Body shops keep asking us for a washer for their paint spray guns. Today they rinse guns by hand over a bucket of thinner, which takes ten minutes and fills the room with vapour. I want a floor-standing cabinet that pumps solvent over and through two guns at a time, in any mix of gravity, siphon and pressure-feed, in about a minute. Gun inlets are 3/8 NPSM with a bore of 8 mm or more. Guns reach up to 200 mm above the inlet, and some grips hang 90 mm below it. Painters also want somewhere outside to hang a gun while they set it up.

The solvent is flammable, so nothing electric: it runs on shop air, normally 5 bar, never above 7, through a 1/4 NPT connection. All the metal must be earthed. The pump has to stop before the lid's front edge is 20 mm up, and shutting the lid must not restart it. The lid should open at least 60 degrees, lift with under 30 N, and fall shut if let go, in case of fire. Starting takes one finger, under 30 N. It should work on 20 litres of solvent or less. It is drained daily through a G1/2 outlet with room for a 250 mm can below, leaving under a quarter of a litre behind.

It must fit a 700 x 600 mm patch of floor, stand no taller than 1,150 mm shut, and weigh under 35 kg empty so two people can carry it. Figure on 1,000 a year at a middle price: cost counts, but shops expect it to last. We're an ordinary equipment maker: cutting, folding, welding, machining and painting in house, with outside suppliers for mouldings, castings, pressings, springs, tube work, and pneumatic and plumbing parts.

The designer's answer:

**What the solvent decides**

Flammable solvent settles more than the loads do. It rules out electrics, wants a lid that shuts itself, and means every piece of metal needs a path to earth. The mechanical loads are small: 190 N of solvent, two guns of about 10 N each, and 7 bar in the lines.

The first choice is how to move solvent. I could put air pressure on the tank itself and save the pump. But the mouth is 560 x 462 mm, and 2 bar on that area lifts the lid with 52 kN. So the tank stays open to the air, and a bought air-operated double diaphragm pump, 1:1 and rated 7 bar, draws from its bottom.

For the tank I compare welded stainless with rotationally moulded HDPE. The body has about 1.4 m² of surface. At 1.5 mm, stainless weighs about 17 kg; at 5 mm, HDPE weighs about 7 kg. The whole washer comes to an estimated 30 kg with the plastic tank, so steel would take it to about 40, past the limit. Rotational moulding suits 1,000 a year and asks for draft, round corners and an even wall. The tank is moulded shut; the mouth is routed out and the ports are drilled in a jig. The price is that plain HDPE can't be earthed, and sprayed solvent can charge it until it sparks. So the tank is moulded in a conductive grade, black with carbon, and has an earth lead. The grade still has to be tested against thinner, and everything metal in the tank must be earthed too.

**A tank that hangs by its waist**

The tank has a narrow sump below and a wider spray chamber above, with a step between them. The step rests in the top frame of a welded stand, 510 x 400 mm, with 3.6 mm of play a side for the scatter of moulding and welding. The narrow sump saves solvent: about 15 L covers the filter by about 18 mm. A well 70 mm square, sunk 15 mm into the floor, holds the drain.

The stand is 40 x 3 angle for the uprights and 25 x 3 for the rails, sawn, welded in a jig and powder coated. All eight uprights are 312 mm long, four below the middle rails and four above. The right side has no middle rail, because it would run through the pump's air valve; two 40 mm stubs fill the corners there. The pump sits on a low rail, with its inlet 194 mm above the floor, well under the tank's floor at 383, so a filled tank floods it. An 8 mm rod across the front posts takes the waiting guns.

**Reaching two guns from all round**

Spray has to come from below, the sides and above. A ring of nozzles in the tank wall would mean a sealed hole for each. Instead two tubes, each bent to a wide U, meet at a brass block low in the tank, and their four arms climb the corners. Only one feed passes the wall. The tube is 16 x 2 mm square stainless, because nozzle bosses weld easily to flats. At 7 bar its 12 mm inner flat sees 0.7 x 12² / (2 x 2²) = 13 MPa. Hollow bolts join tubes to block, so the manifold comes apart.

There are eleven nozzles. Each is a brass plug with a blind 2 mm bore, opened by a 60 degree vee milled across its end. That leaves a slit of about 0.9 mm² which throws a flat fan. Two hollow supports flush the guns' passages through 1.5 mm holes. The outlets total 11 x 0.9 + 2 x 1.8 = 13.5 mm². At 2 bar the solvent leaves at about 22 m/s, and with a discharge factor of 0.75 that makes 13 l/min, half the pump's rated 26. Flow and pressure still have to be measured.

The long support carries guns whose grips hang down. Its shoulder is 101 mm above the divider plate and 238 mm below the lid. The short one takes siphon stems on a 7 mm spigot, or an inlet in the gun's butt through a loose adapter. For two hanging grips, a second support pipe and tip are to come in the box with their sealing rings, and screw into the short one's boss. They aren't in the model yet. The stainless divider plate stands on the tank's step and catches dropped parts, while solvent runs off round its edge.

**A lid that can't be left open**

The lid is 1.5 mm stainless with a sunk pan, so drips fall inside. I fold it and weld the corners; a drawing die of that size is hard to justify at 1,000 a year. With about 4 kg centred 237 mm from the hinge and the handle at 414 mm, it lifts with 4 x 9.81 x 237 / 414 = 22 N. A strut, or a lid that leans back past balance, would hold it open in a fire. Two wire lanyards therefore end the lift at 71 degrees, where the weight is still about 90 mm in front of the pin. Splash strips and a baffle close the slots beside the hinge.

A striker at the lid's rear right corner presses a bought air limit valve. Set in its slots, the valve trips with the front edge 6 mm up, when the 21 mm deep pan is still in the mouth.

**Starting, holding, letting go**

The limit valve feeds a reset valve with the start button, and that drives a pilot valve ahead of the pump. The reset valve has to latch on its own air and drop out when that air goes. An ordinary spool valve with several O-rings worries me. One small ring may need up to 8 N to break away after standing, and the return spring gives 16 N when pressed, so two stuck rings could leave the valve open, and shutting the lid would restart the pump. I use a double poppet with a single ring on the stem. That gives the spring twice the force it needs, where a 9 N one would have only 1 N in hand. At rest a rubber washer shuts the inlet. Pressed 2.7 mm, the poppet's skirt shuts the vent.

Signal air then holds the poppet down on the area between its 12 mm lip and the 6 mm stem: 85 mm² x 0.25 MPa = 21 N at only 2.5 bar, against the spring's 16 N. The signal has to stay above 1.9 bar. The block and the adapter that carries it are machined from aluminium bar; the moving parts are turned brass. Threads are kept free of anodising so that they carry the earth.

**Bought parts and assembly**

Pump, regulator, limit and pilot valves, hinge, drain valve, tank fittings, filter and hoses are bought. The hoses are antistatic PTFE in stainless braid; they give as the tank settles and the pump strokes. Expanded PTFE gaskets seal the tank fittings.

The stand is welded and coated first, and the air controls are bolted into its front right post. The tank gets its drain, filter and lid switch on the bench and is lowered in. The manifold follows through the mouth, then the feed fitting from outside. The pump slides in from the right and the hoses are cut to length. The plate goes in, then the lid, riveted through rim and baffle. Lanyards, air tubes and earth leads come last, with the switch setting, a leak test and a continuity test.

**Check against the brief**

- Two guns in any mix: missed as drawn for two hanging grips. Only a long support takes a hanging grip, so for two such guns a second pipe and tip must replace the short support, and have to be added to the parts list.
- Gun room: met, at least 230 mm above the inlet, and 101 mm below it on the long support.
- About a minute: to be tested.
- Place to hang a gun: met. Two 10 N guns at the middle of the 8 mm rod give 20 x 458 / 4 / 50 = 46 MPa, against a yield of 235.
- Air only, 1/4 NPT: met. 7 bar: pump, regulator, bought air valves and hoses are rated for it or more; the reset valve, the plain pipe fittings and the assembly are to be tested.
- Earthing: each main metal group has a bond; continuity to be tested on each washer. The pump is still specified in plain acetal, which can charge like plain HDPE; it must be ordered in a conductive grade.
- Pump stop: not shown. The switch trips at 6 mm, if set properly, but the signal and drive air must also vent before the edge is 20 mm up. That has to be timed on a quick lift at 7 bar; if it's too slow, the pump's air line needs a quick-exhaust valve. No restart on shutting: to be tested; the 16 N spring has about 8 N in hand over a stuck ring.
- Lid: met, 71 degrees and 22 N, and it falls shut from every position.
- Start force: met, about 19 N, or up to 24 N if the ring sticks.
- Solvent: met, about 15 L.
- Drain: G1/2, met. Room for the can: met. The outlet is 293 mm above the floor. A common 92 mm lever, when open, would hang in front of it down to 228 mm, so the valve has a T-handle with 30 mm arms, which clears a 250 mm can by 320 - 30 - 250 = 40 mm and the well above by 17 mm. Residue: missed. 7 mm stays in the well, which is 0.03 L at 70 x 70 mm; a well of 110 x 220 mm would keep 0.17 L. The manifold's level tubes trap 2 x 350 x 12² mm³ = 0.10 L. The pump and hoses hold at least 0.14 L, 0.12 L of it in the pump's 13 and 16 mm bores and 0.02 L in the hoses. That makes 0.03 + 0.10 + 0.14 = 0.27 L or more, so the instructions have the pump run dry with the drain open. What then stays behind has to be measured, and if it is still too much, a way found to empty the level tubes.
- Size: met, about 630 x 515 x 1,035 mm.
- Mass: met by estimate, 30 kg; to be weighed.
- Life: not shown; the pump's diaphragms, the tank in thinner and the reset valve's rubber need an endurance test.
- Price: not costed; parts and shop hours have to be priced for 1,000 a year before release.

Some weak spots remain. The button's travel is short, 3 mm, so it gives the finger little feedback. There is no stop button or timer; lifting the lid is the stop. And a torn pump diaphragm sends solvent out of the air exhaust. A muffler would let it into the room, so the port is left free for an earthed hose to a vented catch container. Both come in the box, and the installer must fit them before connecting the air. The hose ends in a short elbow, since the suction hose passes 56 mm in front of the port.

The model below has no cure yet for the solvent left in the level tubes. The missed residue, the missing second support pipe and tip, and the pump's plain acetal hold up its release.

design.py (build123d, millimetres) builds the pieces and their assembly, and ends with product, the parts list, where each made piece names the folder of its shop programs. Its other words: bodies: what moves as one, the first standing still; joins: how the copies of a body hold; joints: a tree, each at 0 in the pose drawn; holds_by: the pair that keeps a setting, or hand, or load; flexible: thin and springy; stops: copies that meet at the end of a range; followers: pushed along until they touch; springs: their two ends; cables: drawn only; order: each copy with the way it comes from, and how far; show: about six seconds of the product at work; set: formed after fitting; beside: lies by the product; prop: only held or worked on; slings: cloth or cord fast to two bodies; in_place: wound, tied or threaded where it sits; carries: the load of its use; yearly: how many are made in a year; spec: the ratings, loads, sizes and flows of such a product. Part 1 of 3:

FILE: design.py
"""Air-driven washer for two paint spray guns."""
import math
from collections import namedtuple

from build123d import *
# The master valve, lubricator and shop pipe are the installer's: the washer ends at its air line.

X, Y, Z = Vector(1, 0, 0), Vector(0, 1, 0), Vector(0, 0, 1)
CUT, SIDES = Mode.SUBTRACT, (-1, 1)
sin, cos, tan = (lambda a, f=f: f(math.radians(a)) for f in (math.sin, math.cos, math.tan))
Bore = namedtuple("Bore", "at along d depth thread deep", defaults=(None, 0))

# Threads: major diameter, pitch
M3, M4, M5, M8, M10F, M20F = (3, 0.5), (4, 0.7), (5, 0.8), (8, 1.25), (10, 1), (20, 1)
G18, G14, G38, G12 = (9.73, 0.907), (13.16, 1.337), (16.66, 1.337), (20.955, 1.814)
NPT14, NPSM38 = (13.72, 1.411), (17, 1.411)  # 3/8 NPSM gun inlet; 1/4 NPT air inlet; the tapers of bought pipe fittings are drawn parallel

# Stand
STAND_W, STAND_D, LEG, LEG_L, RAIL, ANGLE_T = 510, 400, 40, 312, 25, 3
MID_Z = LEG_L + RAIL
FRAME_Z = MID_Z + LEG_L
PUMP_RAIL_Z, PUMP_RAIL_L = 150, STAND_D - 2 * ANGLE_T
STAND_EARTH = Vector(241, -178, PUMP_RAIL_Z)  # bare metal under the earth screw
ROD_D, ROD_BEND, ROD_X, ROD_Z, ROD_OUT, ROD_IN = 8, 12, 229, 611, 34, 8
ROD_PATH = [(x, -STAND_D / 2 + y, 0) for x, y in ((-ROD_X, ROD_IN), (-ROD_X, -ROD_OUT), (ROD_X, -ROD_OUT), (ROD_X, ROD_IN))]

# Tank
WALL, CORNER, EDGE, ROOT = 5, 12, 7, 3
SUMP_DRAFT, CHAMBER_DRAFT = 5, 5.5  # 3.6 a side to the top frame, for the scatter of moulding and welding
FLOOR_Z, STEP_Z, COLLAR_Z, RIM_Z, TOP = 383, FRAME_Z + ANGLE_T, 961, 996, 1027
SUMP, COLLAR, RIM, MOUTH, MOUTH_R = (422, 338), (552, 442), (610, 514), (560, 462), 10
PANEL_Z, PANEL_MARGINS = 774, (123, 101)  # from the corners, below and above
WELL, WELL_Z = (70, 70), 368  # drain well, small because 7 mm of solvent stays in it
FEED_Z, PAD_X, SUCTION_X, PORT_D = 606, 210, 95, 21.5
RELIEF_Y, RELIEF_DEEP = (110, 175), 2  # under the striker

# Lid, hinge and splash strips
SHEET, BEND_R, RIVET_HOLE, SCREW_HOLE = 1.5, 1.5, 4.1, 5.5
LID_W, LID_FRONT, PAN_W, PAN_FRONT, PAN_Z, LID_CORNER = 602, -253, 548, -225, 1006, 9
HINGE_L, HINGE_Y, KNUCKLE, KNUCKLES, LEAF, LEAF_TOE = 240, 224, 6, 16, 28, 8
HINGE_Z, PAN_REAR = TOP + KNUCKLE / 2, HINGE_Y + KNUCKLE / 2 + SHEET
LIP_Z, TAB_Z = PAN_Z + 10, TOP - 1  # the low rear lip swings under the strips
RIVET_Y, HINGE_RIVETS, STRIP_RIVETS, TAB_RIVETS, TAB_RIVET_Z = 242, (-89, 0, 89), (148, 248), (-105, 0, 105), 1018
STRIP_X, STRIP_Y, STRIP_LIP_Z, STRIP_NOTCH, NOTCH_R = (122, 301), (204, 253), 1022, (269, 228), 6
BAFFLE_X, BAFFLE_Y, BAFFLE_GAP = (112, PAN_W / 2), (234, 248.5), 1  # backs the rim's rivets, bonds the strips to the hinge, and hangs behind the low rear lip
LID_OPEN, LANYARD_D, EYE_T, EYE_L, EYE_AXIS, SWAGE_L = 71, 2, 2, 22, 2.5, 11  # against fire the lid must fall shut: two lanyards end its lift short of balance
LID_STUD, WALL_EYE = Vector(256, 60, PAN_Z), Vector(COLLAR[0] / 2 - WALL, -125, 984)
EYE_NECK, EYE_CRANK, LANYARD_BEND = 11.5, 75, 25  # the lid's eye is bent and the wall's eye is set so that both lie in line with the taut rope
LID_EYE_WAY, WALL_EYE_WAY = (Y * cos(a) + Z * sin(a) for a in (-EYE_CRANK, 180 - LID_OPEN - EYE_CRANK))
HANDLE_Y, HANDLE_L, HANDLE_HOLES, HANDLE_FOOT, HANDLE_W, ARCH_R, ARCH_ANGLE, ARCH_LEAD = -190, 130, 54, 22, 16, 43, 60, 3
ARCH_HALF = (ARCH_R + BEND_R + SHEET) * sin(ARCH_ANGLE) + ARCH_LEAD * cos(ARCH_ANGLE)
STRIKER_X, STRIKER_Y, STRIKER_SCREWS = (248, 275.5, 318.5), (115, 170), [(260, 127), (260, 158)]

# Lid switch
BRACKET_X, BRACKET_Y, BRACKET_Z, BRACKET_FOOT, BRACKET_NOTCH = 322, (104, 178), (950, 1025), 21, (306.5, 992)
BRACKET_SCREWS = [(BRACKET_Y[0] - 12, 976), (BRACKET_Y[1] + 12, 976)]
SWITCH_SCREWS, BRACKET_HOLES = [(161, 977), (161, 961)], [(114, 1007), (121, 998)]
SWITCH_BOX = ((298.5, 128, 952), (BRACKET_X - SHEET, 170, 988))
SWITCH_PORTS, SWITCH_HOLE, SPARE_HOLE, TUBE_HOLE = [(309, 976), (309, 961)], 4.5, 3, 10
SWITCH_SLOT = SWITCH_HOLE + 5  # the switch is set 2.5 up or down in slots under its screw heads
LEVER_PIVOT, ROLLER = Vector(313, 164, 997), Vector(313, 134, TOP - SHEET - 5)

# Spray manifold, about the centre block
TUBE, TUBE_WALL, TUBE_R, TUBE_BEND, BLOCK, BLOCK_L, RING_T = 16, 2, 2, 48, 25, 42, 1
BOSS_D, BOSS_L, SEAT_L, PORT_HOLE = 16, 13, 5, 10.5  # welded bosses carry the nozzles' threads; welded seats take the hollow bolts' squeeze into the tube's side walls
TUBE_Y, MIDDLE_RUN, FLAT_RUN, SLOPE_RISE, UPRIGHT, TIP, LEAN = BLOCK_L / 2 + RING_T + SEAT_L + TUBE / 2, 79, 100, 92, 215, 75, 7
DIAGONAL = (X + Y).normalized()
ARM = [Vector(MIDDLE_RUN, TUBE_Y, 0)]
for run, rise in ((FLAT_RUN, 0), (SLOPE_RISE / sin(45), 45), (UPRIGHT, 90 - LEAN), (TIP, 135 - LEAN)):
    ARM.append(ARM[-1] + (DIAGONAL * cos(rise) + Z * sin(rise)) * run)
TUBE_PATH = [Vector(-p.X, p.Y, p.Z) for p in ARM[::-1]] + ARM
PORT_RUNS = (58, 85, 110, 58)  # along each length of an arm
ARM_FOOT, ARM_FOOT_OUT = (12, 4, 80), 4  # each arm stands on the tank's step by a flat bar welded to its side
FRONT_PORTS, REAR_PORTS = ([(leg, side) for leg in legs for side in SIDES] for legs in ((0, 2, 3), (0, 1, 2, 3)))
CAP_EYE, CAP_L = 16, 32
PLATE, PLATE_CUT, PLATE_HOLE, PLATE_EARTH, PLATE_FOOT = (464, 358), 116, 32, (185, 55), 8
PLATE_Z, FOOT_HALF = STEP_Z + WALL + PLATE_FOOT, PLATE[1] / 2 - PLATE_CUT - 10
SUPPORT_XY = ARM[0] + DIAGONAL * PORT_RUNS[0]
PIPE_D, PIPE_WALL, PIPE_L, SHOULDER = 14, 4, 120, 30
BLOCK_ENDS = [Bore(Y * side * BLOCK_L / 2, -Y * side, 9, BLOCK_L / 2 + 1, M10F, 13) for side in SIDES]
BLOCK_FEED = [Bore(X * BLOCK / 2, -X, 11.8, 12.5, G14, 9.5)]
WEDGE, WEDGE_T, WEDGE_EYE = [(0, -12), (110, -3), (110, 3), (0, 12)], 5, (9, 0)
WEDGE_NOTCHES = [Vector(WEDGE[0]) + (Vector(WEDGE[1]) - Vector(WEDGE[0])) * k / 11 - Y for k in range(3, 11)]  # the trigger drops into one
WIRE_D, WIRE_BEND, WIRE_SPANS, WIRE_DEEP, WIRE_LEAN, WIRE_EYE = 2.5, 5, (56, 50, 44), 30, 1.5, 16  # three bays, each over the pulled trigger and grip of one size of gun
WIRE_LEGS = [sum(WIRE_SPANS[:k]) + k * WIRE_D for k in range(4)]
WIRE_PATH = [(x + lean * (-1) ** k, y, 0) for k, x in enumerate(WIRE_LEGS) for lean, y in ((WIRE_LEAN, WIRE_DEEP), (-WIRE_LEAN, 0))[::(-1) ** k]]
WIRE_PATH += [(WIRE_LEGS[-1] + x, y, 0) for x, y in ((WIRE_EYE, WIRE_DEEP), (WIRE_EYE, WIRE_DEEP / 2), (WIRE_D, WIRE_DEEP / 2))]  # tether eye

# Pump and solvent lines. Suction and delivery are braided hoses, cut to length at assembly, which give as the tank settles and the pump strokes
PUMP_X, PUMP_AXIS, PUMP_H, PUMP_IN, PUMP_OUT, PUMP_PORT, COLUMN_Y, BAND_Y = 193, 124, 228, 44, 204, 22, 88, 49
PUMP_FEET, FOOT_T, AIR_VALVE_X, PUMP_EARTH = (48, 82), 6, 48, Vector(-42, 0, 168)
PUMP_AT = Vector(PUMP_X, 0, PUMP_RAIL_Z)
AIR_SIDE = X * cos(30) + Y * sin(30)
PUMP_AIR = Vector(AIR_VALVE_X, 0, 112) + AIR_SIDE * 22
PUMP_EXHAUST = Vector(-36, 0, 106)  # the G3/8 exhaust port takes the hose to the catch container, which both come in the box
GASKET_T, SQUEEZE, BULKHEAD_L, FLANGE_T, DRAIN_NECK = 2, 1, 14, 6, (20, 11)  # each gasket lies on the moulded outside, drawn down to this thickness
SOCKET, RISER_X, LINE_D, SUCTION_D, LINE_WALL, HOSE_WALL, HOSE_BEND, HOSE_BOW, HOSE_END = 8, 239, 10, 12, 1, 1.5, 50, 15, 40
FEED_X = (BLOCK / 2 + SOCKET, PAD_X + GASKET_T - BULKHEAD_L - SOCKET)
RISER_Z = (PUMP_RAIL_Z + PUMP_OUT + SOCKET, FEED_Z - SOCKET)
DELIVERY_PATH = [(RISER_X, y, z) for y, z in ((0, RISER_Z[0]), (0, RISER_Z[0] + HOSE_END), (HOSE_BOW, sum(RISER_Z) / 2), (0, RISER_Z[1] - HOSE_END), (0, RISER_Z[1]))]
SUCTION_PATH = [(SUCTION_X, 0, FLOOR_Z - GASKET_T - SOCKET), (SUCTION_X, 0, PUMP_RAIL_Z + PUMP_IN), (PUMP_X - PUMP_PORT - SOCKET, 0, PUMP_RAIL_Z + PUMP_IN)]

# Drain valve, a G1/2 ball valve
DRAIN_D = 20.955  # thread, major diameter
DRAIN_BORE = 15  # bore
DRAIN_L = 55  # length, end to end
DRAIN_DEEP = 13  # depth of the female thread
DRAIN_AF = 26  # hexagon, across flats
DRAIN_BALL = 21.0  # ball diameter
DRAIN_STEM = 8  # stem diameter
DRAIN_H = 44  # from the pipe's axis to the handle's top
DRAIN_REACH = 30  # from the stem's axis to the end of each arm, short enough to clear a 250 mm can
DRAIN_AT = Z * (WELL_Z - GASKET_T - FLANGE_T - DRAIN_NECK[1] - 1 - DRAIN_L / 2)

# Air controls
AIR_Y, AIR_Z, AIR_X, BAR = -182, 551, 241, (40, 30)  # earthed through the adapter's bolt: its washer's seat on the post and the threads of adapter and reset block are bare
ADAPTER_AT, ADAPTER_Y = Vector(STAND_W / 2 - ANGLE_T - BAR[0] / 2, AIR_Y, AIR_Z), (-15, 25)
ADAPTER_CHAMFER = 5  # clears the root radius of the rolled angle
SIGNAL_IN, SIGNAL_OUT, NIPPLE, BRANCH_Y, BRANCH_L, BUSH_L = Vector(-4, 0, -BAR[1] / 2), Vector(-BAR[0] / 2, 0, 7), 8, -137, 16, 13
BRANCH, COUPLER_L = X * cos(30) - Z * sin(30), 27
REGULATOR_AT, REGULATOR_PORT, PILOT_AT, PILOT_PORT, PILOT_H = Vector(AIR_X, -95, AIR_Z), 21, Vector(276, -55, AIR_Z), 22, 48
ADAPTER_BORES = [
    Bore(X * BAR[0] / 2, -X, 6.8, 15.5, M8, 13), Bore(Vector(AIR_X - ADAPTER_AT.X, ADAPTER_Y[1], 0), -Y, 11.8, 14, G14, 11),
    Bore(SIGNAL_OUT, X, 8.8, 10, G18, 8), Bore(SIGNAL_OUT, X, 4, 16), Bore(SIGNAL_IN, Z, 8.8, 10, G18, 8), Bore(SIGNAL_IN, Z, 4, 24)]

# Reset valve, a double poppet whose only sliding seal is the stem's ring. At rest the seat washer shuts the inlet and the outlet vents through the cap.
# Pressed, the poppet's skirt shuts on the vent pad
RESET_L, INLET_Z, OUTLET_Z, STROKE = 45, 30, 28.2, 3
CHAMBER, STEM_BORE, STEM_DEEP, LEAD_IN, REAM_SHORT = 14.5, 6, 12, 0.4, 0.5
THROAT, NOSE_D, NOSE_Z, NOSE_H, NOSE_MOAT = 5.4, 6.2, 24.8, 0.7, 4  # the seat is about as wide as the stem, so that pressure hardly loads the button
RESET_AT = ADAPTER_AT + SIGNAL_OUT - X * (NIPPLE + RESET_L / 2) - Z * INLET_Z
RESET_PORTS = [Bore(Vector(side * RESET_L / 2, 0, z), -X * side, *size) for side, z, reach in ((-1, OUTLET_Z, 17), (1, INLET_Z, 20)) for size in ((8.8, 10, G18, 8), (2, reach))]
RESET_PORTS += [Bore(Vector(10 * side, -9.5 * side, BAR[0]), -Z, 4.5, BAR[0] + 1) for side in SIDES]
CAP_BORE, OUTLET_RISER = Bore(Vector(), Z, 19, 11.5, M20F, 10), Bore(-X * 5.5, Z, 3, OUTLET_Z + 1)
STEM_RING, GROOVE, GROOVE_D, BUTTON_D, BUTTON_Z = 36.7, 2.1, 3.3, 10, 51
RING_BORE, RING_CORD = 3.1, 1.6  # a greased O-ring, BS 4518 0031-16
BUTTON_CLEAR = 1  # the stroke ends on the vent pad, with the button's head this far above the block
PAD, PAD_SQUEEZE, WASHER, WASHER_SQUEEZE = (18, 10, 2), 0.3, (10, 4, 1.5), 0.2
PAD_Z, WASHER_Z, SPRING_Z = CAP_BORE.depth + PAD_SQUEEZE - PAD[2], NOSE_Z + WASHER_SQUEEZE - WASHER[2], (-2, 18)
SPRING_OD, SPRING_WIRE, SPRING_COILS, SPRING_FREE, SPRING_FITTED = 9, 0.9, 11, 33.5, SPRING_Z[1] - SPRING_Z[0]  # 13 N at rest, 16 N pressed, twice what a stuck ring may need

EARTH_AT, EARTH_ROD, EARTH_LUG, TERMINAL_T = Vector(333, 262, 97), (28, 148), Vector(-27, 7, 13), 0.8


# Outlines of turned pieces: (diameter, z), with z = 0 at the face that seats
def stud(thread, length, relief=1.5):
    d = thread[0]
    return [(d - 1.6, -length), (d, 0.8 - length), (d, -relief), (d - 1.6, -relief), (d - 1.6, 0)]


def flats(af, start, end):
    return [(af - 0.4, start), (af + 3.6, start + 1.2), (af + 3.6, end - 1.2), (af - 0.4, end)]


def groove(d, root, z, width=GROOVE):
    return [(d, z - width / 2), (root, z - width / 2), (root, z + width / 2), (d, z + width / 2)]


HEX, CAP_HEX, GUN_HEX, STUD_L, SHORT_STUD, TETHER_Z = 14, 25, 22, BOSS_L, 9, 14
BOSS, BANJO_SEAT = ([(BOSS_D - 1, 0), (BOSS_D, 0.5), (BOSS_D, length - 0.5), (BOSS_D - 1, length)] for length in (BOSS_L, SEAT_L))
BOSS_BORE, SEAT_BORE = Bore(Z * BOSS_L, -Z, 9, BOSS_L + 4, M10F, BOSS_L + 2), Bore(Z * SEAT_L, -Z, PORT_HOLE, SEAT_L + 2)
PLUG = stud(M10F, STUD_L) + flats(HEX, 0, 6)
NOZZLE_H, FAN_VEE, FAN_DEEP, METER = 10, 60, 2, 1.5  # a vee across the blind bore's point opens a slit that throws a flat fan; each support has a metering hole
NOZZLE = stud(M10F, SHORT_STUD) + flats(HEX, 0, 6) + [(10, 6), (10, NOZZLE_H - 0.5), (9, NOZZLE_H)]
NOZZLE_BORES = [Bore(-Z * SHORT_STUD, Z, 5, SHORT_STUD + 4), Bore(-Z * SHORT_STUD, Z, 2, SHORT_STUD + NOZZLE_H - FAN_DEEP + 0.15)]
SPIGOT_D, SPIGOT_Z = 7, 49  # takes a siphon stem, or by the adapter a gun whose inlet is in its butt; guns with a hanging grip go on the long support
SHORT_SUPPORT = stud(M10F, SHORT_STUD) + flats(HEX, 0, SHOULDER) + [(SPIGOT_D, SHOULDER), (SPIGOT_D, SPIGOT_Z - 1), (SPIGOT_D - 1, SPIGOT_Z)]
SHORT_BORES = [Bore(-Z * SHORT_STUD, Z, 4.5, 43.5), Bore(Z * SPIGOT_Z, -Z, METER, 14)]
SUPPORT_TIP = flats(GUN_HEX, 0, 19) + [(10, 19), (10, 24), (6, 29), (6, 48), (5, 49)]  # a wide port stands on the flat shoulder, clear of the cone
TIP_BORES = [Bore(Vector(), Z, 9, 16, M10F, 14), Bore(Vector(), Z, 4, 38.5), Bore(Z * 49, -Z, METER, 11)]
PIPE_END = stud(M10F, STUD_L) + [(PIPE_D - 0.6, 0), (PIPE_D, 0.3)]
PIPE = PIPE_END + [(d, PIPE_L - z) for d, z in PIPE_END[::-1]]
BOLT_L, BOLT_RELIEF, BOLT_PORT = 39, (-24, 2), RING_T + SEAT_L + TUBE / 2  # 6 kN (12 N m) seats the copper rings
HOLLOW_BOLT = [(8.4, -BOLT_L), (10, 0.8 - BOLT_L), *groove(10, 8.4, *BOLT_RELIEF), (10, 0)] + flats(HEX, 0, 6)
BOLT_THREAD = BOLT_L + BOLT_RELIEF[0] - BOLT_RELIEF[1] / 2
BOLT_BORES = [Bore(-Z * BOLT_L, Z, 5, BOLT_L - BOLT_PORT + 2), Bore(Vector(5, 0, -BOLT_PORT), -X, 4, 11)]
GUN_ADAPTER = flats(GUN_HEX, 0, 40)[:2] + groove(GUN_HEX + 3.6, 18, TETHER_Z, 4) + flats(GUN_HEX, 0, 40)[2:]
GUN_BORES = [Bore(Z * 40, -Z, SPIGOT_D + 0.2, 41), Bore(Z * 40, -Z, 15.5, 14, NPSM38, 11)]  # surplus pressure leaks off along the spigot and can't lift the gun
CAP_THREAD, CAP_HEAD, CAP_POCKET, CAP_VENT = CAP_BORE.deep - 1.5, 8, (PAD[1], -SPRING_Z[0]), Bore(Z * 8, -Z, 6, 7)
SPRING_CAP = [(17.5, -PAD_Z), (PAD[0], 0.25 - PAD_Z), (PAD[0], -CAP_THREAD)] + stud(M20F, CAP_THREAD) + flats(CAP_HEX, 0, CAP_HEAD)
STEM_D, STEM_STUD, NECK, SKIRT_Z = STEM_BORE - 0.1, 5, WASHER[1], CAP_BORE.depth + STROKE
SPOOL = [(2.3, WASHER_Z - STEM_STUD), (3, WASHER_Z - STEM_STUD + 0.35), (3, WASHER_Z - 1.1), (2.3, WASHER_Z - 1.1), (2.3, WASHER_Z), (NECK, WASHER_Z),
         (NECK, NOSE_Z), (5, NOSE_Z), (5, NOSE_Z + 0.6), (NECK, NOSE_Z + 0.6), (NECK, 34.5), (STEM_D, 34.5), *groove(STEM_D, GROOVE_D, STEM_RING),
         *[(d, BAR[0] + STROKE + BUTTON_CLEAR) for d in (STEM_D, BUTTON_D)], (BUTTON_D, BUTTON_Z - 0.25), (BUTTON_D - 0.5, BUTTON_Z)]  # a head wide enough for a finger
POPPET = [(12.5, SKIRT_Z), (CHAMBER - 0.5, SKIRT_Z + 1.5), (CHAMBER - 0.5, WASHER_Z + 0.7), (CHAMBER - 1.1, WASHER_Z + 1)]
POPPET_POCKETS, POPPET_BORE = [(11.5, 1), (SPRING_OD + 0.5, SPRING_Z[1] - SKIRT_Z)], Bore(Z * POPPET[-1][1], -Z, 2.5, 9.5, M3, 8)
WELD_STUD = [(6.5, 0), (6.5, 0.75), (6, 1), (4.5, 1), (4.5, 2), (5, 2), (5, 11.5), (4, 12)]


# Features
def at(origin, z=Z, x=None):
    return Location(Plane(origin, x_dir=x, z_dir=z))


def post(d, start, end, mode=Mode.ADD):
    with Locations((0, 0, (start + end) / 2)):
        Cylinder(d / 2, abs(end - start), mode=mode)


def block(low, high, mode=Mode.ADD):
    with Locations((Vector(low) + Vector(high)) / 2):
        Box(*(abs(v) for v in Vector(high) - Vector(low)), mode=mode)


def hexagon(af, start, end, mode=Mode.ADD):
    with BuildPart() as prism:
        with BuildSketch(Plane.XY.offset(start)):
            RegularPolygon(af / 2, 6, major_radius=False)
        extrude(amount=end - start)
    add(prism.part, mode=mode)


def revolved(outline, mode=Mode.ADD):
    with BuildPart() as solid:
        with BuildSketch(Plane.XZ):
            Polygon(*dict.fromkeys([(0, outline[0][1]), *[(d / 2, z) for d, z in outline], (0, outline[-1][1])]), align=None)
        revolve(axis=Axis.Z)
    add(solid.part, mode=mode)


def drill(bores):
    for b in bores:
        with Locations(at(b.at, b.along)):
            revolved([(b.d, 0), (b.d, b.depth), (0, b.depth + b.d / 2 / tan(59))], CUT)
            if b.thread:
                post(b.thread[0], 0, b.deep, CUT)


def pierce(d, points, along=Z, depth=4):
    with Locations(*[at(p, along) for p in points]):
        post(d, -depth, depth, CUT)


def bent_strip(plane, points):
    """The section of a bent sheet, from the corners of its middle line."""
    with BuildSketch() as section:
        with BuildLine():
            FilletPolyline(*points, radius=BEND_R + SHEET / 2)
        trace(line_width=SHEET)
    return plane * section.sketch

def bent_bar(points, radius, d, wall=0):
    with BuildPart() as bar:
        with BuildLine() as path:
            FilletPolyline(*points, radius=radius)
        with BuildSketch(Plane(points[0], z_dir=Vector(points[1]) - Vector(points[0]))):
            Circle(d / 2)
            if wall:
                Circle(d / 2 - wall, mode=CUT)
        sweep(path=path.wire())
    return bar.part


def turned(outline, af=0, bores=()):
    with BuildPart() as piece:
        revolved(outline)
        if af:
            hexagon(af, outline[0][1], outline[-1][1], Mode.INTERSECT)
        drill(bores)
    return piece.part


def ring(outer, inner, length):
    with BuildPart() as piece:
        post(outer, 0, length)
        post(inner, 0, length, CUT)
    return piece.part


# Stand
def angle_bar(size, length, mitres=(0, 0), bores=()):
    with BuildPart() as bar:
        with BuildSketch():
            Polygon((0, 0), (size, 0), (size, ANGLE_T), (ANGLE_T, ANGLE_T), (ANGLE_T, size), (0, size), align=None)
        extrude(amount=length)
        for z, way, mitre in zip((0, length), (1, -1), mitres):
            if mitre:
                split(bisect_by=Plane((0, 0, z), z_dir=(-sin(mitre), 0, way * cos(mitre))))
        drill(bores)
    return bar.part


ROD_INSET = STAND_W / 2 - ROD_X

LEFT_POST = (LEG, LEG_L, (0, 0), [Bore(Vector(ROD_INSET, 0, ROD_Z - MID_Z), Y, ROD_D + 0.2, 5)])
RIGHT_POST = (LEG, LEG_L, (0, 0), [Bore(Vector(0, ROD_INSET, ROD_Z - MID_Z), X, ROD_D + 0.2, 5), Bore(Vector(STAND_D / 2 + AIR_Y, 0, AIR_Z - MID_Z), Y, 9, 5)])
RAIL_HOLES = [(PUMP_X + PUMP_FEET[0], side * PUMP_FEET[1], 6.6) for side in SIDES] + [(STAND_EARTH.X, STAND_EARTH.Y, SCREW_HOLE)]
PUMP_RAIL = (RAIL, PUMP_RAIL_L, (0, 0), [Bore(Vector(STAND_W / 2 - ANGLE_T - x, 0, PUMP_RAIL_L / 2 - y), Y, d, 5) for x, y, d in RAIL_HOLES])
PLAIN_LEG = (LEG, LEG_L)
LONG_RAIL, SHORT_RAIL, STUB = ((RAIL, length, (45, 45)) for length in (STAND_W, STAND_D, LEG))


def make_leg(): return angle_bar(*PLAIN_LEG)
def make_left_post(): return angle_bar(*LEFT_POST)
def make_right_post(): return angle_bar(*RIGHT_POST)
def make_long_rail(): return angle_bar(*LONG_RAIL)
def make_short_rail(): return angle_bar(*SHORT_RAIL)
def make_stub(): return angle_bar(*STUB)
def make_pump_rail(): return angle_bar(*PUMP_RAIL)
def make_holder_rod(): return bent_bar(ROD_PATH, ROD_BEND, ROD_D)


# Tank
RIM_RIVETS = [Vector(x, RIVET_Y, TOP) for x in (*HINGE_RIVETS, *(side * x for side in SIDES for x in STRIP_RIVETS))]
TANK_BORES = [Bore(p, way, PORT_D, WALL + 2) for p, way in ((Z * WELL_Z, Z), (Vector(SUCTION_X, 0, FLOOR_Z), Z), (Vector(PAD_X, 0, FEED_Z), -X))]
TANK_BORES += [Bore(p, -Z, RIVET_HOLE, WALL + 2) for p in RIM_RIVETS] + [Bore(Vector(COLLAR[0] / 2, y, z), -X, SCREW_HOLE, WALL + 2) for y, z in BRACKET_SCREWS]
TANK_BORES += [Bore(Vector(side * COLLAR[0] / 2, WALL_EYE.Y, WALL_EYE.Z), -X * side, SCREW_HOLE, WALL + 2) for side in SIDES]


def tank_form(inset=0):
    """What the mould encloses; with an inset, the room inside the wall."""
    slant = inset * tan(22.5)
    with BuildPart() as form:
        for size, draft, low, high, top in ((SUMP, SUMP_DRAFT, FLOOR_Z + inset, STEP_Z + inset, STEP_Z), (COLLAR, CHAMBER_DRAFT, STEP_Z + inset, COLLAR_Z, COLLAR_Z)):
            for z in (low, high):
                with BuildSketch(Plane.XY.offset(z)):
                    RectangleRounded(*(v - 2 * (inset + (top - z) * tan(draft)) for v in size), CORNER - inset)
            loft()
        for size, low, high in ((COLLAR, COLLAR_Z, RIM_Z + inset), (RIM, RIM_Z + inset, TOP - inset)):
            with BuildSketch(Plane.XY.offset(low)):
                RectangleRounded(*(v - 2 * inset for v in size), CORNER - inset)
            extrude(amount=high - low)
        for z in (FLOOR_Z + inset, STEP_Z + inset, RIM_Z + inset, TOP - inset):
            ledge = form.faces().filter_by(Plane.XY).filter_by_position(Axis.Z, z - 0.1, z + 0.1)[0]
            for root in ledge.inner_wires():
                fillet(root.edges(), ROOT + inset)
            fillet(ledge.outer_wire().edges(), EDGE - 0.8 * inset)  # powder gathers in corners
        for way, (w, d) in ((Y, COLLAR), (-Y, COLLAR), (X, COLLAR[::-1]), (-X, COLLAR[::-1])):  # stiffening panels
            with BuildSketch(Plane(way * (d / 2 - inset), Z.cross(way), way)):
                low, high = (w / 2 - margin - slant for margin in PANEL_MARGINS)
                Polygon((-low, PANEL_Z + slant), (low, PANEL_Z + slant), (high, COLLAR_Z), (-high, COLLAR_Z), align=None)
            extrude(amount=-20, taper=-45)
        with BuildSketch(Plane.XY.offset(WELL_Z + inset)):
            RectangleRounded(*(v - 2 * slant for v in WELL), 30 - slant)
        extrude(amount=FLOOR_Z - WELL_Z, taper=-45)
        with Locations(at((PAD_X - inset, 0, FEED_Z), -X)):  # upright seat for the feed fitting
            revolved([(48 - 2 * slant, 0), (64 - 2 * slant, 8)])
    return form.part


def make_tank():
    with BuildPart() as tank:
        add(tank_form())
        add(tank_form(WALL), mode=CUT)
        with BuildSketch(Plane.XY.offset(TOP)):
            RectangleRounded(*MOUTH, MOUTH_R)
        extrude(amount=-WALL - 1, mode=CUT)
        block((0, RELIEF_Y[0], TOP - RELIEF_DEEP), (RIM[0], RELIEF_Y[1], TOP), CUT)
        drill(TANK_BORES)
    return tank.part


# Lid and other sheet pieces: middle lines of their sections
H, ZONE = SHEET / 2, BEND_R + SHEET
LID_ACROSS = [(side * x, z) for side in SIDES for x, z in ((PAN_W / 2 - H, PAN_Z + H), (PAN_W / 2 - H, TOP + H), (LID_W / 2, TOP + H))[::side]]
LID_ALONG = [(LID_FRONT, TOP + H), (PAN_FRONT + H, TOP + H), (PAN_FRONT + H, PAN_Z + H), (PAN_REAR - H, PAN_Z + H), (PAN_REAR - H, TAB_Z)]
SIDE_SPAN, END_HALF, SEAM = (PAN_FRONT + ZONE + 1.5, HINGE_Y - 0.5), PAN_W / 2 - ZONE - 1.5, 0.4
PAN_WALL = (PAN_Z + ZONE, TOP + SHEET - ZONE)
STRIP_LINE = [(STRIP_Y[1], TOP + H), (STRIP_Y[0] + H, TOP + H), (STRIP_Y[0] + H, STRIP_LIP_Z)]
BAFFLE_LINE = [(BAFFLE_Y[1], TOP - WALL - H), (PAN_REAR + BAFFLE_GAP + H, TOP - WALL - H), (PAN_REAR + BAFFLE_GAP + H, PAN_Z)]
STRIKER_LINE = [(STRIKER_X[0], PAN_Z - H), (STRIKER_X[1], PAN_Z - H), (STRIKER_X[1], TOP - H), (STRIKER_X[2], TOP - H)]
BRACKET_LINE = [(x, y + side * out) for side, y in zip(SIDES, BRACKET_Y) for x, out in ((BRACKET_X - H, 0), (COLLAR[0] / 2 + H, 0), (COLLAR[0] / 2 + H, BRACKET_FOOT))[::side]]


def make_lid():
    with BuildPart() as lid:
        extrude(bent_strip(Plane.XZ.offset(-SIDE_SPAN[0]), LID_ACROSS), SIDE_SPAN[1] - SIDE_SPAN[0], Y)
        extrude(bent_strip(Plane.YZ, LID_ALONG), END_HALF, both=True)
        block((-LID_W / 2, LID_FRONT, TOP), (LID_W / 2, PAN_FRONT - BEND_R, TOP + SHEET))  # the front flange runs the whole width
        for side in SIDES:
            block((side * (PAN_W / 2 + BEND_R), PAN_FRONT - BEND_R + SEAM, TOP), (side * LID_W / 2, SIDE_SPAN[0], TOP + SHEET))
            block((side * END_HALF, PAN_FRONT, PAN_WALL[0]), (side * PAN_W / 2, PAN_FRONT + SHEET, PAN_WALL[1]))  # the corners are welded shut; the beads are left off
            block((side * (PAN_W / 2 - SHEET), PAN_FRONT + SHEET + SEAM, PAN_WALL[0]), (side * PAN_W / 2, SIDE_SPAN[0], PAN_WALL[1]))
            block((side * HINGE_L / 2, HINGE_Y, LIP_Z), (side * PAN_W / 2, PAN_REAR, TAB_Z), CUT)
        corners = [e for e in lid.edges().filter_by(Axis.Z) if abs(e.center().X) > LID_W / 2 - 1 and abs(e.center().Y - PAN_FRONT) > 5]
        fillet(corners, LID_CORNER)
        pierce(RIVET_HOLE, [(side * HANDLE_HOLES, HANDLE_Y, PAN_Z) for side in SIDES])
        pierce(RIVET_HOLE, [(x, PAN_REAR, TAB_RIVET_Z) for x in TAB_RIVETS], Y)
        pierce(SCREW_HOLE, [(x, y, PAN_Z) for x, y in STRIKER_SCREWS])
    return lid.part


def make_right_strip():
    with BuildPart() as strip:
        extrude(bent_strip(Plane.YZ.offset(STRIP_X[0]), STRIP_LINE), STRIP_X[1] - STRIP_X[0], X)
        block((STRIP_NOTCH[0], STRIP_Y[0], STRIP_LIP_Z), (STRIP_X[1], STRIP_NOTCH[1], TOP + SHEET), CUT)
        fillet(strip.edges().filter_by(Axis.Z).sort_by_distance((*STRIP_NOTCH, TOP))[0], NOTCH_R)
        fillet(strip.edges().filter_by(Axis.Z).group_by(Axis.Y)[-1], LID_CORNER)
        pierce(RIVET_HOLE, [(x, RIVET_Y, TOP) for x in STRIP_RIVETS])
    return strip.part


def make_left_strip():
    return mirror(make_right_strip(), Plane.YZ)


def make_baffle():
    with BuildPart() as baffle:
        extrude(bent_strip(Plane.YZ, BAFFLE_LINE), BAFFLE_X[1], both=True)
        block((-BAFFLE_X[0], PAN_REAR, PAN_Z), (BAFFLE_X[0], BAFFLE_Y[0], TOP), CUT)  # clears the moving leaf's rivets
        pierce(RIVET_HOLE, [p - Z * WALL for p in RIM_RIVETS])
    return baffle.part


def make_handle():
    with BuildPart() as handle:
        with BuildSketch(Plane.XZ):
            with BuildLine():
                foot = Line((-HANDLE_L / 2, H), (-ARCH_HALF, H))
                rise = JernArc(foot @ 1, (1, 0), BEND_R + H, ARCH_ANGLE)
                lead = PolarLine(rise @ 1, ARCH_LEAD, ARCH_ANGLE)
                JernArc(lead @ 1, lead % 1, ARCH_R + H, -ARCH_ANGLE)
                mirror(about=Plane.YZ)
            trace(line_width=SHEET)
        extrude(amount=HANDLE_W / 2, both=True)
        for side in SIDES:
            block((side * (ARCH_HALF + ARCH_LEAD), -HANDLE_FOOT / 2, 0), (side * HANDLE_L / 2, HANDLE_FOOT / 2, SHEET))
        pierce(RIVET_HOLE, [X * side * HANDLE_HOLES for side in SIDES])
    return handle.part


def make_striker():
    with BuildPart() as striker:
        extrude(bent_strip(Plane.XZ.offset(-STRIKER_Y[0]), STRIKER_LINE), STRIKER_Y[1] - STRIKER_Y[0], Y)
        pierce(SCREW_HOLE, [(x, y, PAN_Z) for x, y in STRIKER_SCREWS])
    return striker.part


def make_switch_bracket():
    with BuildPart() as bracket:
        extrude(bent_strip(Plane.XY.offset(BRACKET_Z[0]), BRACKET_LINE), BRACKET_Z[1] - BRACKET_Z[0], Z)
        block((0, 0, BRACKET_NOTCH[1]), (BRACKET_NOTCH[0], RIM[1], TOP), CUT)  # clears the rim
        pierce(SCREW_HOLE, [(COLLAR[0] / 2, y, z) for y, z in BRACKET_SCREWS], X)
        with BuildSketch(Plane.YZ.offset(BRACKET_X)), Locations(*SWITCH_SCREWS):
            SlotOverall(SWITCH_SLOT, SWITCH_HOLE, 90)
        extrude(amount=-SHEET, mode=CUT)
        pierce(SPARE_HOLE, [(BRACKET_X, y, z) for y, z in BRACKET_HOLES], X)
        pierce(TUBE_HOLE, [(x, BRACKET_Y[0], z) for x, z in SWITCH_PORTS], Y)
    return bracket.part


# Inside the tank
PLATE_LINE = [(side * (PLATE[0] / 2 - H), z) for side in SIDES for z in (H, -PLATE_FOOT)[::side]]


def plate_plan():
    with BuildSketch() as plan:
        Rectangle(PLATE[0] - 2 * ZONE - 2, PLATE[1])
        chamfer(plan.vertices(), PLATE_CUT - ZONE - 1)
        fillet(plan.vertices(), 10)
        with GridLocations(2 * SUPPORT_XY.X, 2 * SUPPORT_XY.Y, 2, 2):
            Circle(PLATE_HOLE / 2, mode=CUT)
        Circle(PLATE_HOLE / 2, mode=CUT)
        with Locations(PLATE_EARTH):
            Circle(SCREW_HOLE / 2, mode=CUT)
    return plan.sketch


def make_divider_plate():
    """Stands on the tank's step by two feet; solvent runs off round its edge."""
    with BuildPart() as plate:
        extrude(bent_strip(Plane.XZ, PLATE_LINE), FOOT_HALF, both=True)
        block((-PLATE[0] / 2 + 10, -FOOT_HALF, 0), (PLATE[0] / 2 - 10, FOOT_HALF, SHEET), CUT)
        extrude(plate_plan(), SHEET)
    return plate.part


def arm_frame(leg, side, run):
    """A plane on an arm's centre line: x along the arm, z out of the face that looks inward."""
    along = (ARM[leg + 1] - ARM[leg]).normalized()
    origin, along, out = (Vector(side * v.X, v.Y, v.Z) for v in (ARM[leg] + along * run, along, along.cross(Z.cross(DIAGONAL))))
    return Plane(origin, along, out)


def arm_port(leg, side):
    return arm_frame(leg, side, PORT_RUNS[leg]).offset(TUBE / 2)


def manifold_bores(ports):
    return [Bore(p.origin, -p.z_dir, PORT_HOLE, TUBE_WALL + 1) for p in (arm_port(*port) for port in ports)] + [Bore(Y * (TUBE_Y + TUBE / 2), -Y, PORT_HOLE, TUBE + 1)]


def manifold_tube(ports):
    with BuildPart() as tube:
        with BuildLine() as path:
            FilletPolyline(Y * TUBE_Y, *ARM, radius=TUBE_BEND)
        with BuildSketch(Plane.YZ):
            with Locations((TUBE_Y, 0)):
                RectangleRounded(TUBE, TUBE, TUBE_R)
                Rectangle(TUBE - 2 * TUBE_WALL, TUBE - 2 * TUBE_WALL, mode=CUT)
        sweep(path=path.wire())
        mirror(about=Plane.YZ)
        drill(manifold_bores(ports))
    return tube.part


def make_front_manifold(): return manifold_tube(FRONT_PORTS)
def make_rear_manifold(): return manifold_tube(REAR_PORTS)


def make_end_cap():
    """Shuts an arm; its eye takes a tether or the earth lead."""
    with BuildPart() as cap:
        with BuildSketch():
            with Locations(((CAP_L - TUBE) / 2, 0)):
                RectangleRounded(CAP_L, TUBE, TUBE_R)
            with Locations((CAP_EYE, 0)):
                Circle(SCREW_HOLE / 2, mode=CUT)
        extrude(amount=SHEET)
    return cap.part


def make_centre_block():
    with BuildPart() as centre:
        Box(BLOCK, BLOCK_L, BLOCK)
        drill(BLOCK_ENDS + BLOCK_FEED)
    return centre.part


def make_nozzle():
    with BuildPart() as nozzle:
        add(turned(NOZZLE, HEX, NOZZLE_BORES))
        with BuildSketch(Plane.YZ):
            Polygon((0, NOZZLE_H - FAN_DEEP), *[(side * FAN_DEEP * tan(FAN_VEE / 2), NOZZLE_H) for side in SIDES], align=None)
        extrude(amount=HEX / 2, both=True, mode=CUT)
    return nozzle.part


def make_support_pipe():
    with BuildPart() as pipe:
        revolved(PIPE)
        post(PIPE_D - 2 * PIPE_WALL, -STUD_L, PIPE_L + STUD_L, CUT)
    return pipe.part


def make_arm_foot():
    with BuildPart() as foot:
        Box(*ARM_FOOT, align=(Align.CENTER, Align.CENTER, Align.MIN))
    return foot.part


def make_banjo_seat(): return turned(BANJO_SEAT, bores=[SEAT_BORE])
def make_nozzle_boss(): return turned(BOSS, bores=[BOSS_BORE])
def make_plug(): return turned(PLUG, HEX)
def make_short_support(): return turned(SHORT_SUPPORT, HEX, SHORT_BORES)
def make_support_tip(): return turned(SUPPORT_TIP, GUN_HEX, TIP_BORES)
def make_hollow_bolt(): return turned(HOLLOW_BOLT, HEX, BOLT_BORES)
def make_gun_adapter(): return turned(GUN_ADAPTER, GUN_HEX, GUN_BORES)
def make_wire_lock(): return bent_bar(WIRE_PATH, WIRE_BEND, WIRE_D)
def make_feed_tube(): return ring(LINE_D, LINE_D - 2 * LINE_WALL, FEED_X[1] - FEED_X[0])


def make_wedge_lock():
    with BuildPart() as wedge:
        with BuildSketch() as plan:
            Polygon(*WEDGE, align=None)
            fillet(plan.vertices(), 2.5)
            with Locations(WEDGE_EYE, *WEDGE_NOTCHES):
                Circle(2.5, mode=CUT)
        extrude(amount=WEDGE_T)
    return wedge.part

# Air controls
def make_inlet_adapter():
    with BuildPart() as adapter:
        block((-BAR[0] / 2, ADAPTER_Y[0], -BAR[1] / 2), (BAR[0] / 2, ADAPTER_Y[1], BAR[1] / 2))
        chamfer(adapter.edges().filter_by(Axis.Z).sort_by_distance((BAR[0] / 2, ADAPTER_Y[0], 0))[0], ADAPTER_CHAMFER)
        drill(ADAPTER_BORES)
    return adapter.part

def make_reset_block():
    with BuildPart() as body:
        block((-RESET_L / 2, -BAR[1] / 2, 0), (RESET_L / 2, BAR[1] / 2, BAR[0]))
        for d, depth in ((CAP_BORE.d, CAP_BORE.depth), (M20F[0], CAP_BORE.deep), (CHAMBER, NOSE_Z), (THROAT, BAR[0])):
            post(d, 0, depth, CUT)
        with Locations(Z * NOSE_Z):  # a moat leaves the seat standing
            add(ring(NOSE_D + 2 * NOSE_MOAT, NOSE_D, NOSE_H), mode=CUT)
        with Locations(at(Z * BAR[0], -Z)):  # the stem's bore, with a lead-in for its ring
            revolved([(STEM_BORE + 2 * LEAD_IN, 0), (STEM_BORE, LEAD_IN / tan(30)), (STEM_BORE, STEM_DEEP)], CUT)
        drill(RESET_PORTS + [OUTLET_RISER])
    return body.part


def make_spring_cap():
    with BuildPart() as cap:
        add(turned(SPRING_CAP, CAP_HEX, [CAP_VENT]))
        post(CAP_POCKET[0], -PAD_Z, CAP_POCKET[1], CUT)
    return cap.part


def make_poppet():
    with BuildPart() as poppet:
        add(turned(POPPET, bores=[POPPET_BORE]))
        post(WASHER[0], WASHER_Z, NOSE_Z, CUT)
        for d, depth in POPPET_POCKETS:
            post(d, SKIRT_Z, SKIRT_Z + depth, CUT)
    return poppet.part


def make_spool(): return turned(SPOOL)
def make_spool_spring(): return ring(SPRING_OD, SPRING_OD - 2 * SPRING_WIRE, SPRING_FITTED)


# Bought units, by their outsides and passages
def make_pump_body():
    with BuildPart() as rib:
        with BuildSketch(Plane.XZ):
            Polygon((15, 60), (54, 58), (54, 63), (15, 84), align=None)
        extrude(amount=1.2, both=True)
    with BuildPart() as pump:
        with Locations(at(Z * PUMP_AXIS, Y, X)):
            revolved([(64, 0), (64, 22), (110, 38), (110, 60), (40, 71)])  # air chamber and fluid cover
            with PolarLocations(0, 12, 15):
                add(rib.part)
        with Locations(at((0, BAND_Y, PUMP_AXIS), Y, X)):  # band clamp and its draw bolts
            revolved([(114, -8), (122, -4), (122, 4), (114, 8)])
            block((-87, -5, -7), (87, 5, 7))
        with Locations(*[(side * 79, BAND_Y, PUMP_AXIS) for side in SIDES]):
            revolved([(7, -30), (7, 5), (18, 5), (18, 9), (13, 14)])
            hexagon(12, -16, -5)
        with Locations(Y * COLUMN_Y):  # ball-check column
            post(44, 12, PUMP_H - 6)
            hexagon(35, PUMP_H - 6, PUMP_H)
            post(22, PUMP_H - 4, PUMP_H, CUT)
            block((-16, 0, PUMP_AXIS - 44), (16, 24, PUMP_AXIS + 44))
            with Locations(at(Vector(0, 24, PUMP_AXIS), Y, X)), GridLocations(14, 14, 2, 6):
                Box(5, 10, 4, mode=CUT)
        for z in (PUMP_IN, PUMP_OUT):  # manifolds with bolted flanges
            with Locations(at(Z * z, Y, X)):
                post(30, 0, COLUMN_Y)
                block((-26, -21, 58), (26, 21, 67))
                with GridLocations(41, 29, 2, 2):
                    hexagon(7, 54, 72)
        for outline, y, wide in (([(20, 10), (40, 0), (66, 0), (66, FOOT_T), (40, FOOT_T), (20, 17)], 66, 35), ([(20, 10), (40, 0), (66, 0), (66, FOOT_T), (24, 32)], 62, 5)):
            with BuildSketch(Plane.XZ.offset(-y)):  # foot and its gusset
                Polygon(*outline, *[(-x, z) for x, z in outline[::-1]], align=None)
            extrude(amount=wide, dir=Y)
        mirror(about=Plane.XZ)
        with Locations(X * AIR_VALVE_X):  # reversing air valve
            revolved([(30, 60), (38, 64), (38, 84), (34, 84), (34, 100), (38, 100), (38, 134), (36, 134), (36, 150), (38, 150), (38, 174), (24, 178), (24, 183)])
            hexagon(14, 183, 191)
        block((0, -14, 96), (AIR_VALVE_X, 14, 160))
        with Locations(at(PUMP_AIR, -AIR_SIDE)):
            post(16, 0, 10)
            post(G18[0], 0, 8, CUT)
        with Locations(at(PUMP_EXHAUST, X)):
            post(26, 0, -PUMP_EXHAUST.X)
            post(G38[0], 0, 12, CUT)
        with Locations(PUMP_EARTH):  # earthing bar
            block((-7, -7, -45), (20, 7, 0))
            post(M5[0], -13, 0, CUT)
        for z, way in ((PUMP_IN, -X), (PUMP_OUT, X)):
            with Locations(at(Z * z, way)):
                post(26, 0, PUMP_PORT)
                post(12, 0, PUMP_PORT, CUT)
                post(G38[0], PUMP_PORT - 12, PUMP_PORT, CUT)
        pierce(13, [Z * PUMP_IN, Z * PUMP_OUT], Y, COLUMN_Y)
        pierce(16, [(0, side * COLUMN_Y, PUMP_AXIS) for side in SIDES], Z, PUMP_OUT - PUMP_AXIS + 8)
        pierce(7, [(a * PUMP_FEET[0], b * PUMP_FEET[1], 0) for a in SIDES for b in SIDES], Z, FOOT_T)
    return pump.part


def make_regulator():
    with BuildPart() as unit:
        revolved([(8, -82), (8, -77), (26, -77), (34, -72), (34, -24), (41, -24), (41, -13), (35, -13), (35, 22), (32, 24), (33, 27), (30, 29), (32, 32), (27, 34), (27, 53), (24, 54), (24, 61), (19, 64)])
        with PolarLocations(13.5, 16):  # the knob's grip
            block((-1, -1.3, 35), (1.5, 1.3, 51))
        for way, thread in ((Y, G14), (-Y, G14), (-X, G18), (X, None)):
            with Locations(at(way * REGULATOR_PORT, -way)):
                post(22, 0, 12)
                if thread:
                    post(thread[0], 0, 11, CUT)
                    post(6, 0, REGULATOR_PORT, CUT)
                else:
                    post(13, 0, 1, CUT)  # plugged gauge port
                    hexagon(6, 0, 4, CUT)
    return unit.part


def make_pilot_valve():
    half = PILOT_H / 2
    with BuildPart() as unit:
        revolved([(38, -half), (41, 2 - half), (41, -13), (38, -13), (38, 13), (41, 13), (41, half - 1), (39, half)])
        post(33, half - 4, half, CUT)
        post(13, half - 4, half)
        with PolarLocations(0, 4, 45):
            block((0, -1.2, half - 4), (17, 1.2, half - 1))
        for way, d in ((-X, G14[0]), (X, G18[0]), (-Y, 13)):
            with Locations(at(way * PILOT_PORT, -way)):
                post(22, 0, 10)
                post(d, 0, 11, CUT)
        pierce(6, [Vector()], X, PILOT_PORT)
        post(G18[0], -half, 8 - half, CUT)
    return unit.part


def make_inlet_tee():
    run = REGULATOR_AT.Y - REGULATOR_PORT - BRANCH_Y
    with BuildPart() as tee:
        with Locations(at(Vector(), Y)):
            post(17, AIR_Y + ADAPTER_Y[1] - BRANCH_Y, run)
            post(G14[0], AIR_Y + ADAPTER_Y[1] - BRANCH_Y - 9, run + 9)
        with Locations(at(Vector(), BRANCH)):
            revolved([(16, 0), (16, 6), (18, 8), (18, BRANCH_L)])
            post(G14[0], BRANCH_L - 9, BRANCH_L, CUT)
            post(7, 0, BRANCH_L, CUT)
        pierce(7, [Vector()], Y, 40)
    return tee.part


def make_inlet_bush():
    with BuildPart() as bush:
        post(G14[0], -8, 0)
        hexagon(19, 0, BUSH_L)
        post(NPT14[0], BUSH_L - 11, BUSH_L, CUT)
        post(7, -8, BUSH_L, CUT)
    return bush.part


def make_air_coupler():
    with BuildPart() as coupler:
        revolved([(NPT14[0], -9), (NPT14[0], 1), (16, 1), (16, 10), (18, 11), (18, 16), (15.5, 17), (15.5, COUPLER_L)])
        hexagon(17, 2, 8)
        post(7, -9, COUPLER_L, CUT)
    return coupler.part


def make_pipe_elbow():
    with BuildPart() as elbow:
        Box(17, 17, 17)
        for way, reach in ((-Y, PILOT_AT.Y - REGULATOR_AT.Y - REGULATOR_PORT), (X, PILOT_AT.X - AIR_X - PILOT_PORT)):
            with Locations(at(Vector(), way)):
                post(15, 0, reach)
                post(G14[0], 0, reach + 9)
                post(7, -3.5, reach + 9, CUT)
    return elbow.part


def make_nipple():
    with BuildPart() as nipple:
        post(G18[0], -6, NIPPLE + 6)
        hexagon(14, 0, NIPPLE)
        post(4.5, -6, NIPPLE + 6, CUT)
    return nipple.part


ELBOW_MOUTH, TAP_MOUTH = Vector(21, 0, 14), Vector(17, 0, 6)


def make_push_in_elbow():
    with BuildPart() as elbow:
        post(G18[0], -6, 0)
        hexagon(13, 0, 5)
        post(12.7, 5, ELBOW_MOUTH.Z)
        with Locations(at(Z * ELBOW_MOUTH.Z, X)):
            Sphere(6.45)
            revolved([(12.4, 0), (12.4, 18.5), (8, 18.5), (8, 19.6), (10, 19.6), (10, ELBOW_MOUTH.X)])
            post(6.2, -3, ELBOW_MOUTH.X, CUT)
        post(4.2, -6, ELBOW_MOUTH.Z, CUT)
    return elbow.part


def make_supply_elbow():
    with BuildPart() as elbow:
        post(G18[0], -6, 0)
        block((-7, -7, 0), (7, 7, 11.5))
        with Locations(at(Z * TAP_MOUTH.Z, X)):
            hexagon(9.5, 7, TAP_MOUTH.X)
            post(6.2, -3, TAP_MOUTH.X, CUT)
        post(4.2, -6, TAP_MOUTH.Z, CUT)
    return elbow.part


def tube_end(d):
    """A compression nut along z, with the seat for a tube or hose of diameter d."""
    post(d + 4, 0, 12)
    hexagon(d + 7, 12, 22)
    post(d, SOCKET, 22, CUT)
    post(d - 2, -4, SOCKET, CUT)


def connector(thread, d):
    with BuildPart() as fitting:
        post(thread[0], -8, 0)
        hexagon(d + 7, 0, 6)
        tube_end(d)
        post(d - 2, -8, 0, CUT)
    return fitting.part


def make_outlet_elbow():
    """A swivel elbow: its stud is screwed in by the hexagon while the body stands still over the pump's air valve."""
    reach = RISER_X - PUMP_X - PUMP_PORT
    with BuildPart() as elbow:
        Box(17, 17, 17)
        with Locations(at(Vector(), -X)):
            post(G38[0], 0, reach + 10)
            hexagon(19, reach - 7, reach)
        tube_end(LINE_D)
        pierce(LINE_D - 2, [-X * 20], X, 20)
    return elbow.part


def bulkhead():
    """Of a G1/2 tank fitting: the flange bears on z = 0, the thread points to -z, into the tank."""
    post(G12[0], -BULKHEAD_L, 0)
    hexagon(30, 0, FLANGE_T)


def make_drain_fitting():
    neck = FLANGE_T + DRAIN_NECK[1]
    with BuildPart() as fitting:
        bulkhead()
        post(DRAIN_NECK[0], FLANGE_T, neck)
        post(G12[0], neck, neck + DRAIN_DEEP)
        post(DRAIN_BORE, -BULKHEAD_L, neck + DRAIN_DEEP, CUT)
    return fitting.part


def make_suction_fitting():
    with BuildPart() as fitting:
        bulkhead()
        post(18, -BULKHEAD_L - 13, 0)
        tube_end(SUCTION_D)
        post(SUCTION_D - 2, -BULKHEAD_L - 13, 0, CUT)
    return fitting.part


def make_feed_fitting():
    reach = RISER_X - PAD_X - GASKET_T
    with BuildPart() as fitting:
        bulkhead()
        post(15, 0, reach)
        with Locations(Z * reach):
            Box(17, 17, 17)
        with Locations(at(Z * reach, X), at(-Z * BULKHEAD_L, -Z)):
            tube_end(LINE_D)
        post(LINE_D - 2, -BULKHEAD_L, reach, CUT)
    return fitting.part


def make_tank_nut():
    with BuildPart() as back_nut:
        post(34, 0, 1.5)
        hexagon(27, 0, 6)
        post(G12[0], 0, 6, CUT)
    return back_nut.part


def make_filter():
    with BuildPart() as sock:
        revolved([(19, 0), (19, 14), (35, 109.6)])
        revolved([(17.8, 0), (17.8, 14), (34, 109)], CUT)
        with PolarLocations(0, 8):
            block((0, -1, 20), (20, 1, 104), CUT)
    return sock.part


def band_clip(d):
    with BuildPart() as clip:
        post(d + 2, 0, 9)
        block((0, -4, 0), (d / 2 + 8, 4, 9))
        with Locations(at((d / 2 + 4.5, 0, 4.5), Y)):
            hexagon(6, -8, 8)
        post(d, 0, 9, CUT)
    return clip.part


def make_drain_body():
    with BuildPart() as body:
        with Locations(Rotation(0, 90, 0)):
            Cylinder(DRAIN_BALL / 2 + 2.5, DRAIN_L - 2 * DRAIN_DEEP - 1)
        chamfer(body.edges().filter_by(GeomType.CIRCLE), 1.5)
        for side in (-1, 1):
            with BuildSketch(Plane.YZ.offset(side * DRAIN_L / 2)):
                RegularPolygon(DRAIN_AF / 2, 6, major_radius=False)
            extrude(amount=-side * (DRAIN_DEEP + 1))
        Cylinder(DRAIN_STEM / 2 + 3.5, 0.66 * DRAIN_H, align=(Align.CENTER, Align.CENTER, Align.MIN))  # the stem's neck
        with Locations(Rotation(0, 90, 0)):
            Cylinder(DRAIN_BORE / 2, DRAIN_L, mode=Mode.SUBTRACT)
        with Locations(*[Location((side * (DRAIN_L - DRAIN_DEEP) / 2, 0, 0), (0, 90, 0)) for side in (-1, 1)]):
            Cylinder(DRAIN_D / 2, DRAIN_DEEP, mode=Mode.SUBTRACT)
        Sphere(DRAIN_BALL / 2 + 0.15, mode=Mode.SUBTRACT)
        Cylinder(DRAIN_STEM / 2 + 0.1, DRAIN_H, align=(Align.CENTER, Align.CENTER, Align.MIN), mode=Mode.SUBTRACT)
    return body.part


def make_drain_handle():
    low, thick, wide = 0.66 * DRAIN_H + 0.3, 0.05 * DRAIN_H + 0.5, 1.6 * DRAIN_STEM + 3
    with BuildPart() as handle:
        Sphere(DRAIN_BALL / 2)
        Cylinder(DRAIN_STEM / 2, low + 2 * thick + 2, align=(Align.CENTER, Align.CENTER, Align.MIN))
        with Locations(Rotation(0, 90, 0)):
            Cylinder(DRAIN_BORE / 2, DRAIN_L, mode=Mode.SUBTRACT)
        block((-DRAIN_REACH, -wide / 2, low), (DRAIN_REACH, wide / 2, low + thick))  # a T-handle, its ends turned up for the fingers
        for side in SIDES:
            block((side * DRAIN_REACH, -wide / 2, low), (side * (DRAIN_REACH - thick), wide / 2, DRAIN_H))
        with BuildSketch(Plane.XY.offset(low + thick)):  # the nut
            RegularPolygon(0.8 * DRAIN_STEM, 6, major_radius=False)
        extrude(amount=0.55 * DRAIN_STEM)
    return handle.part
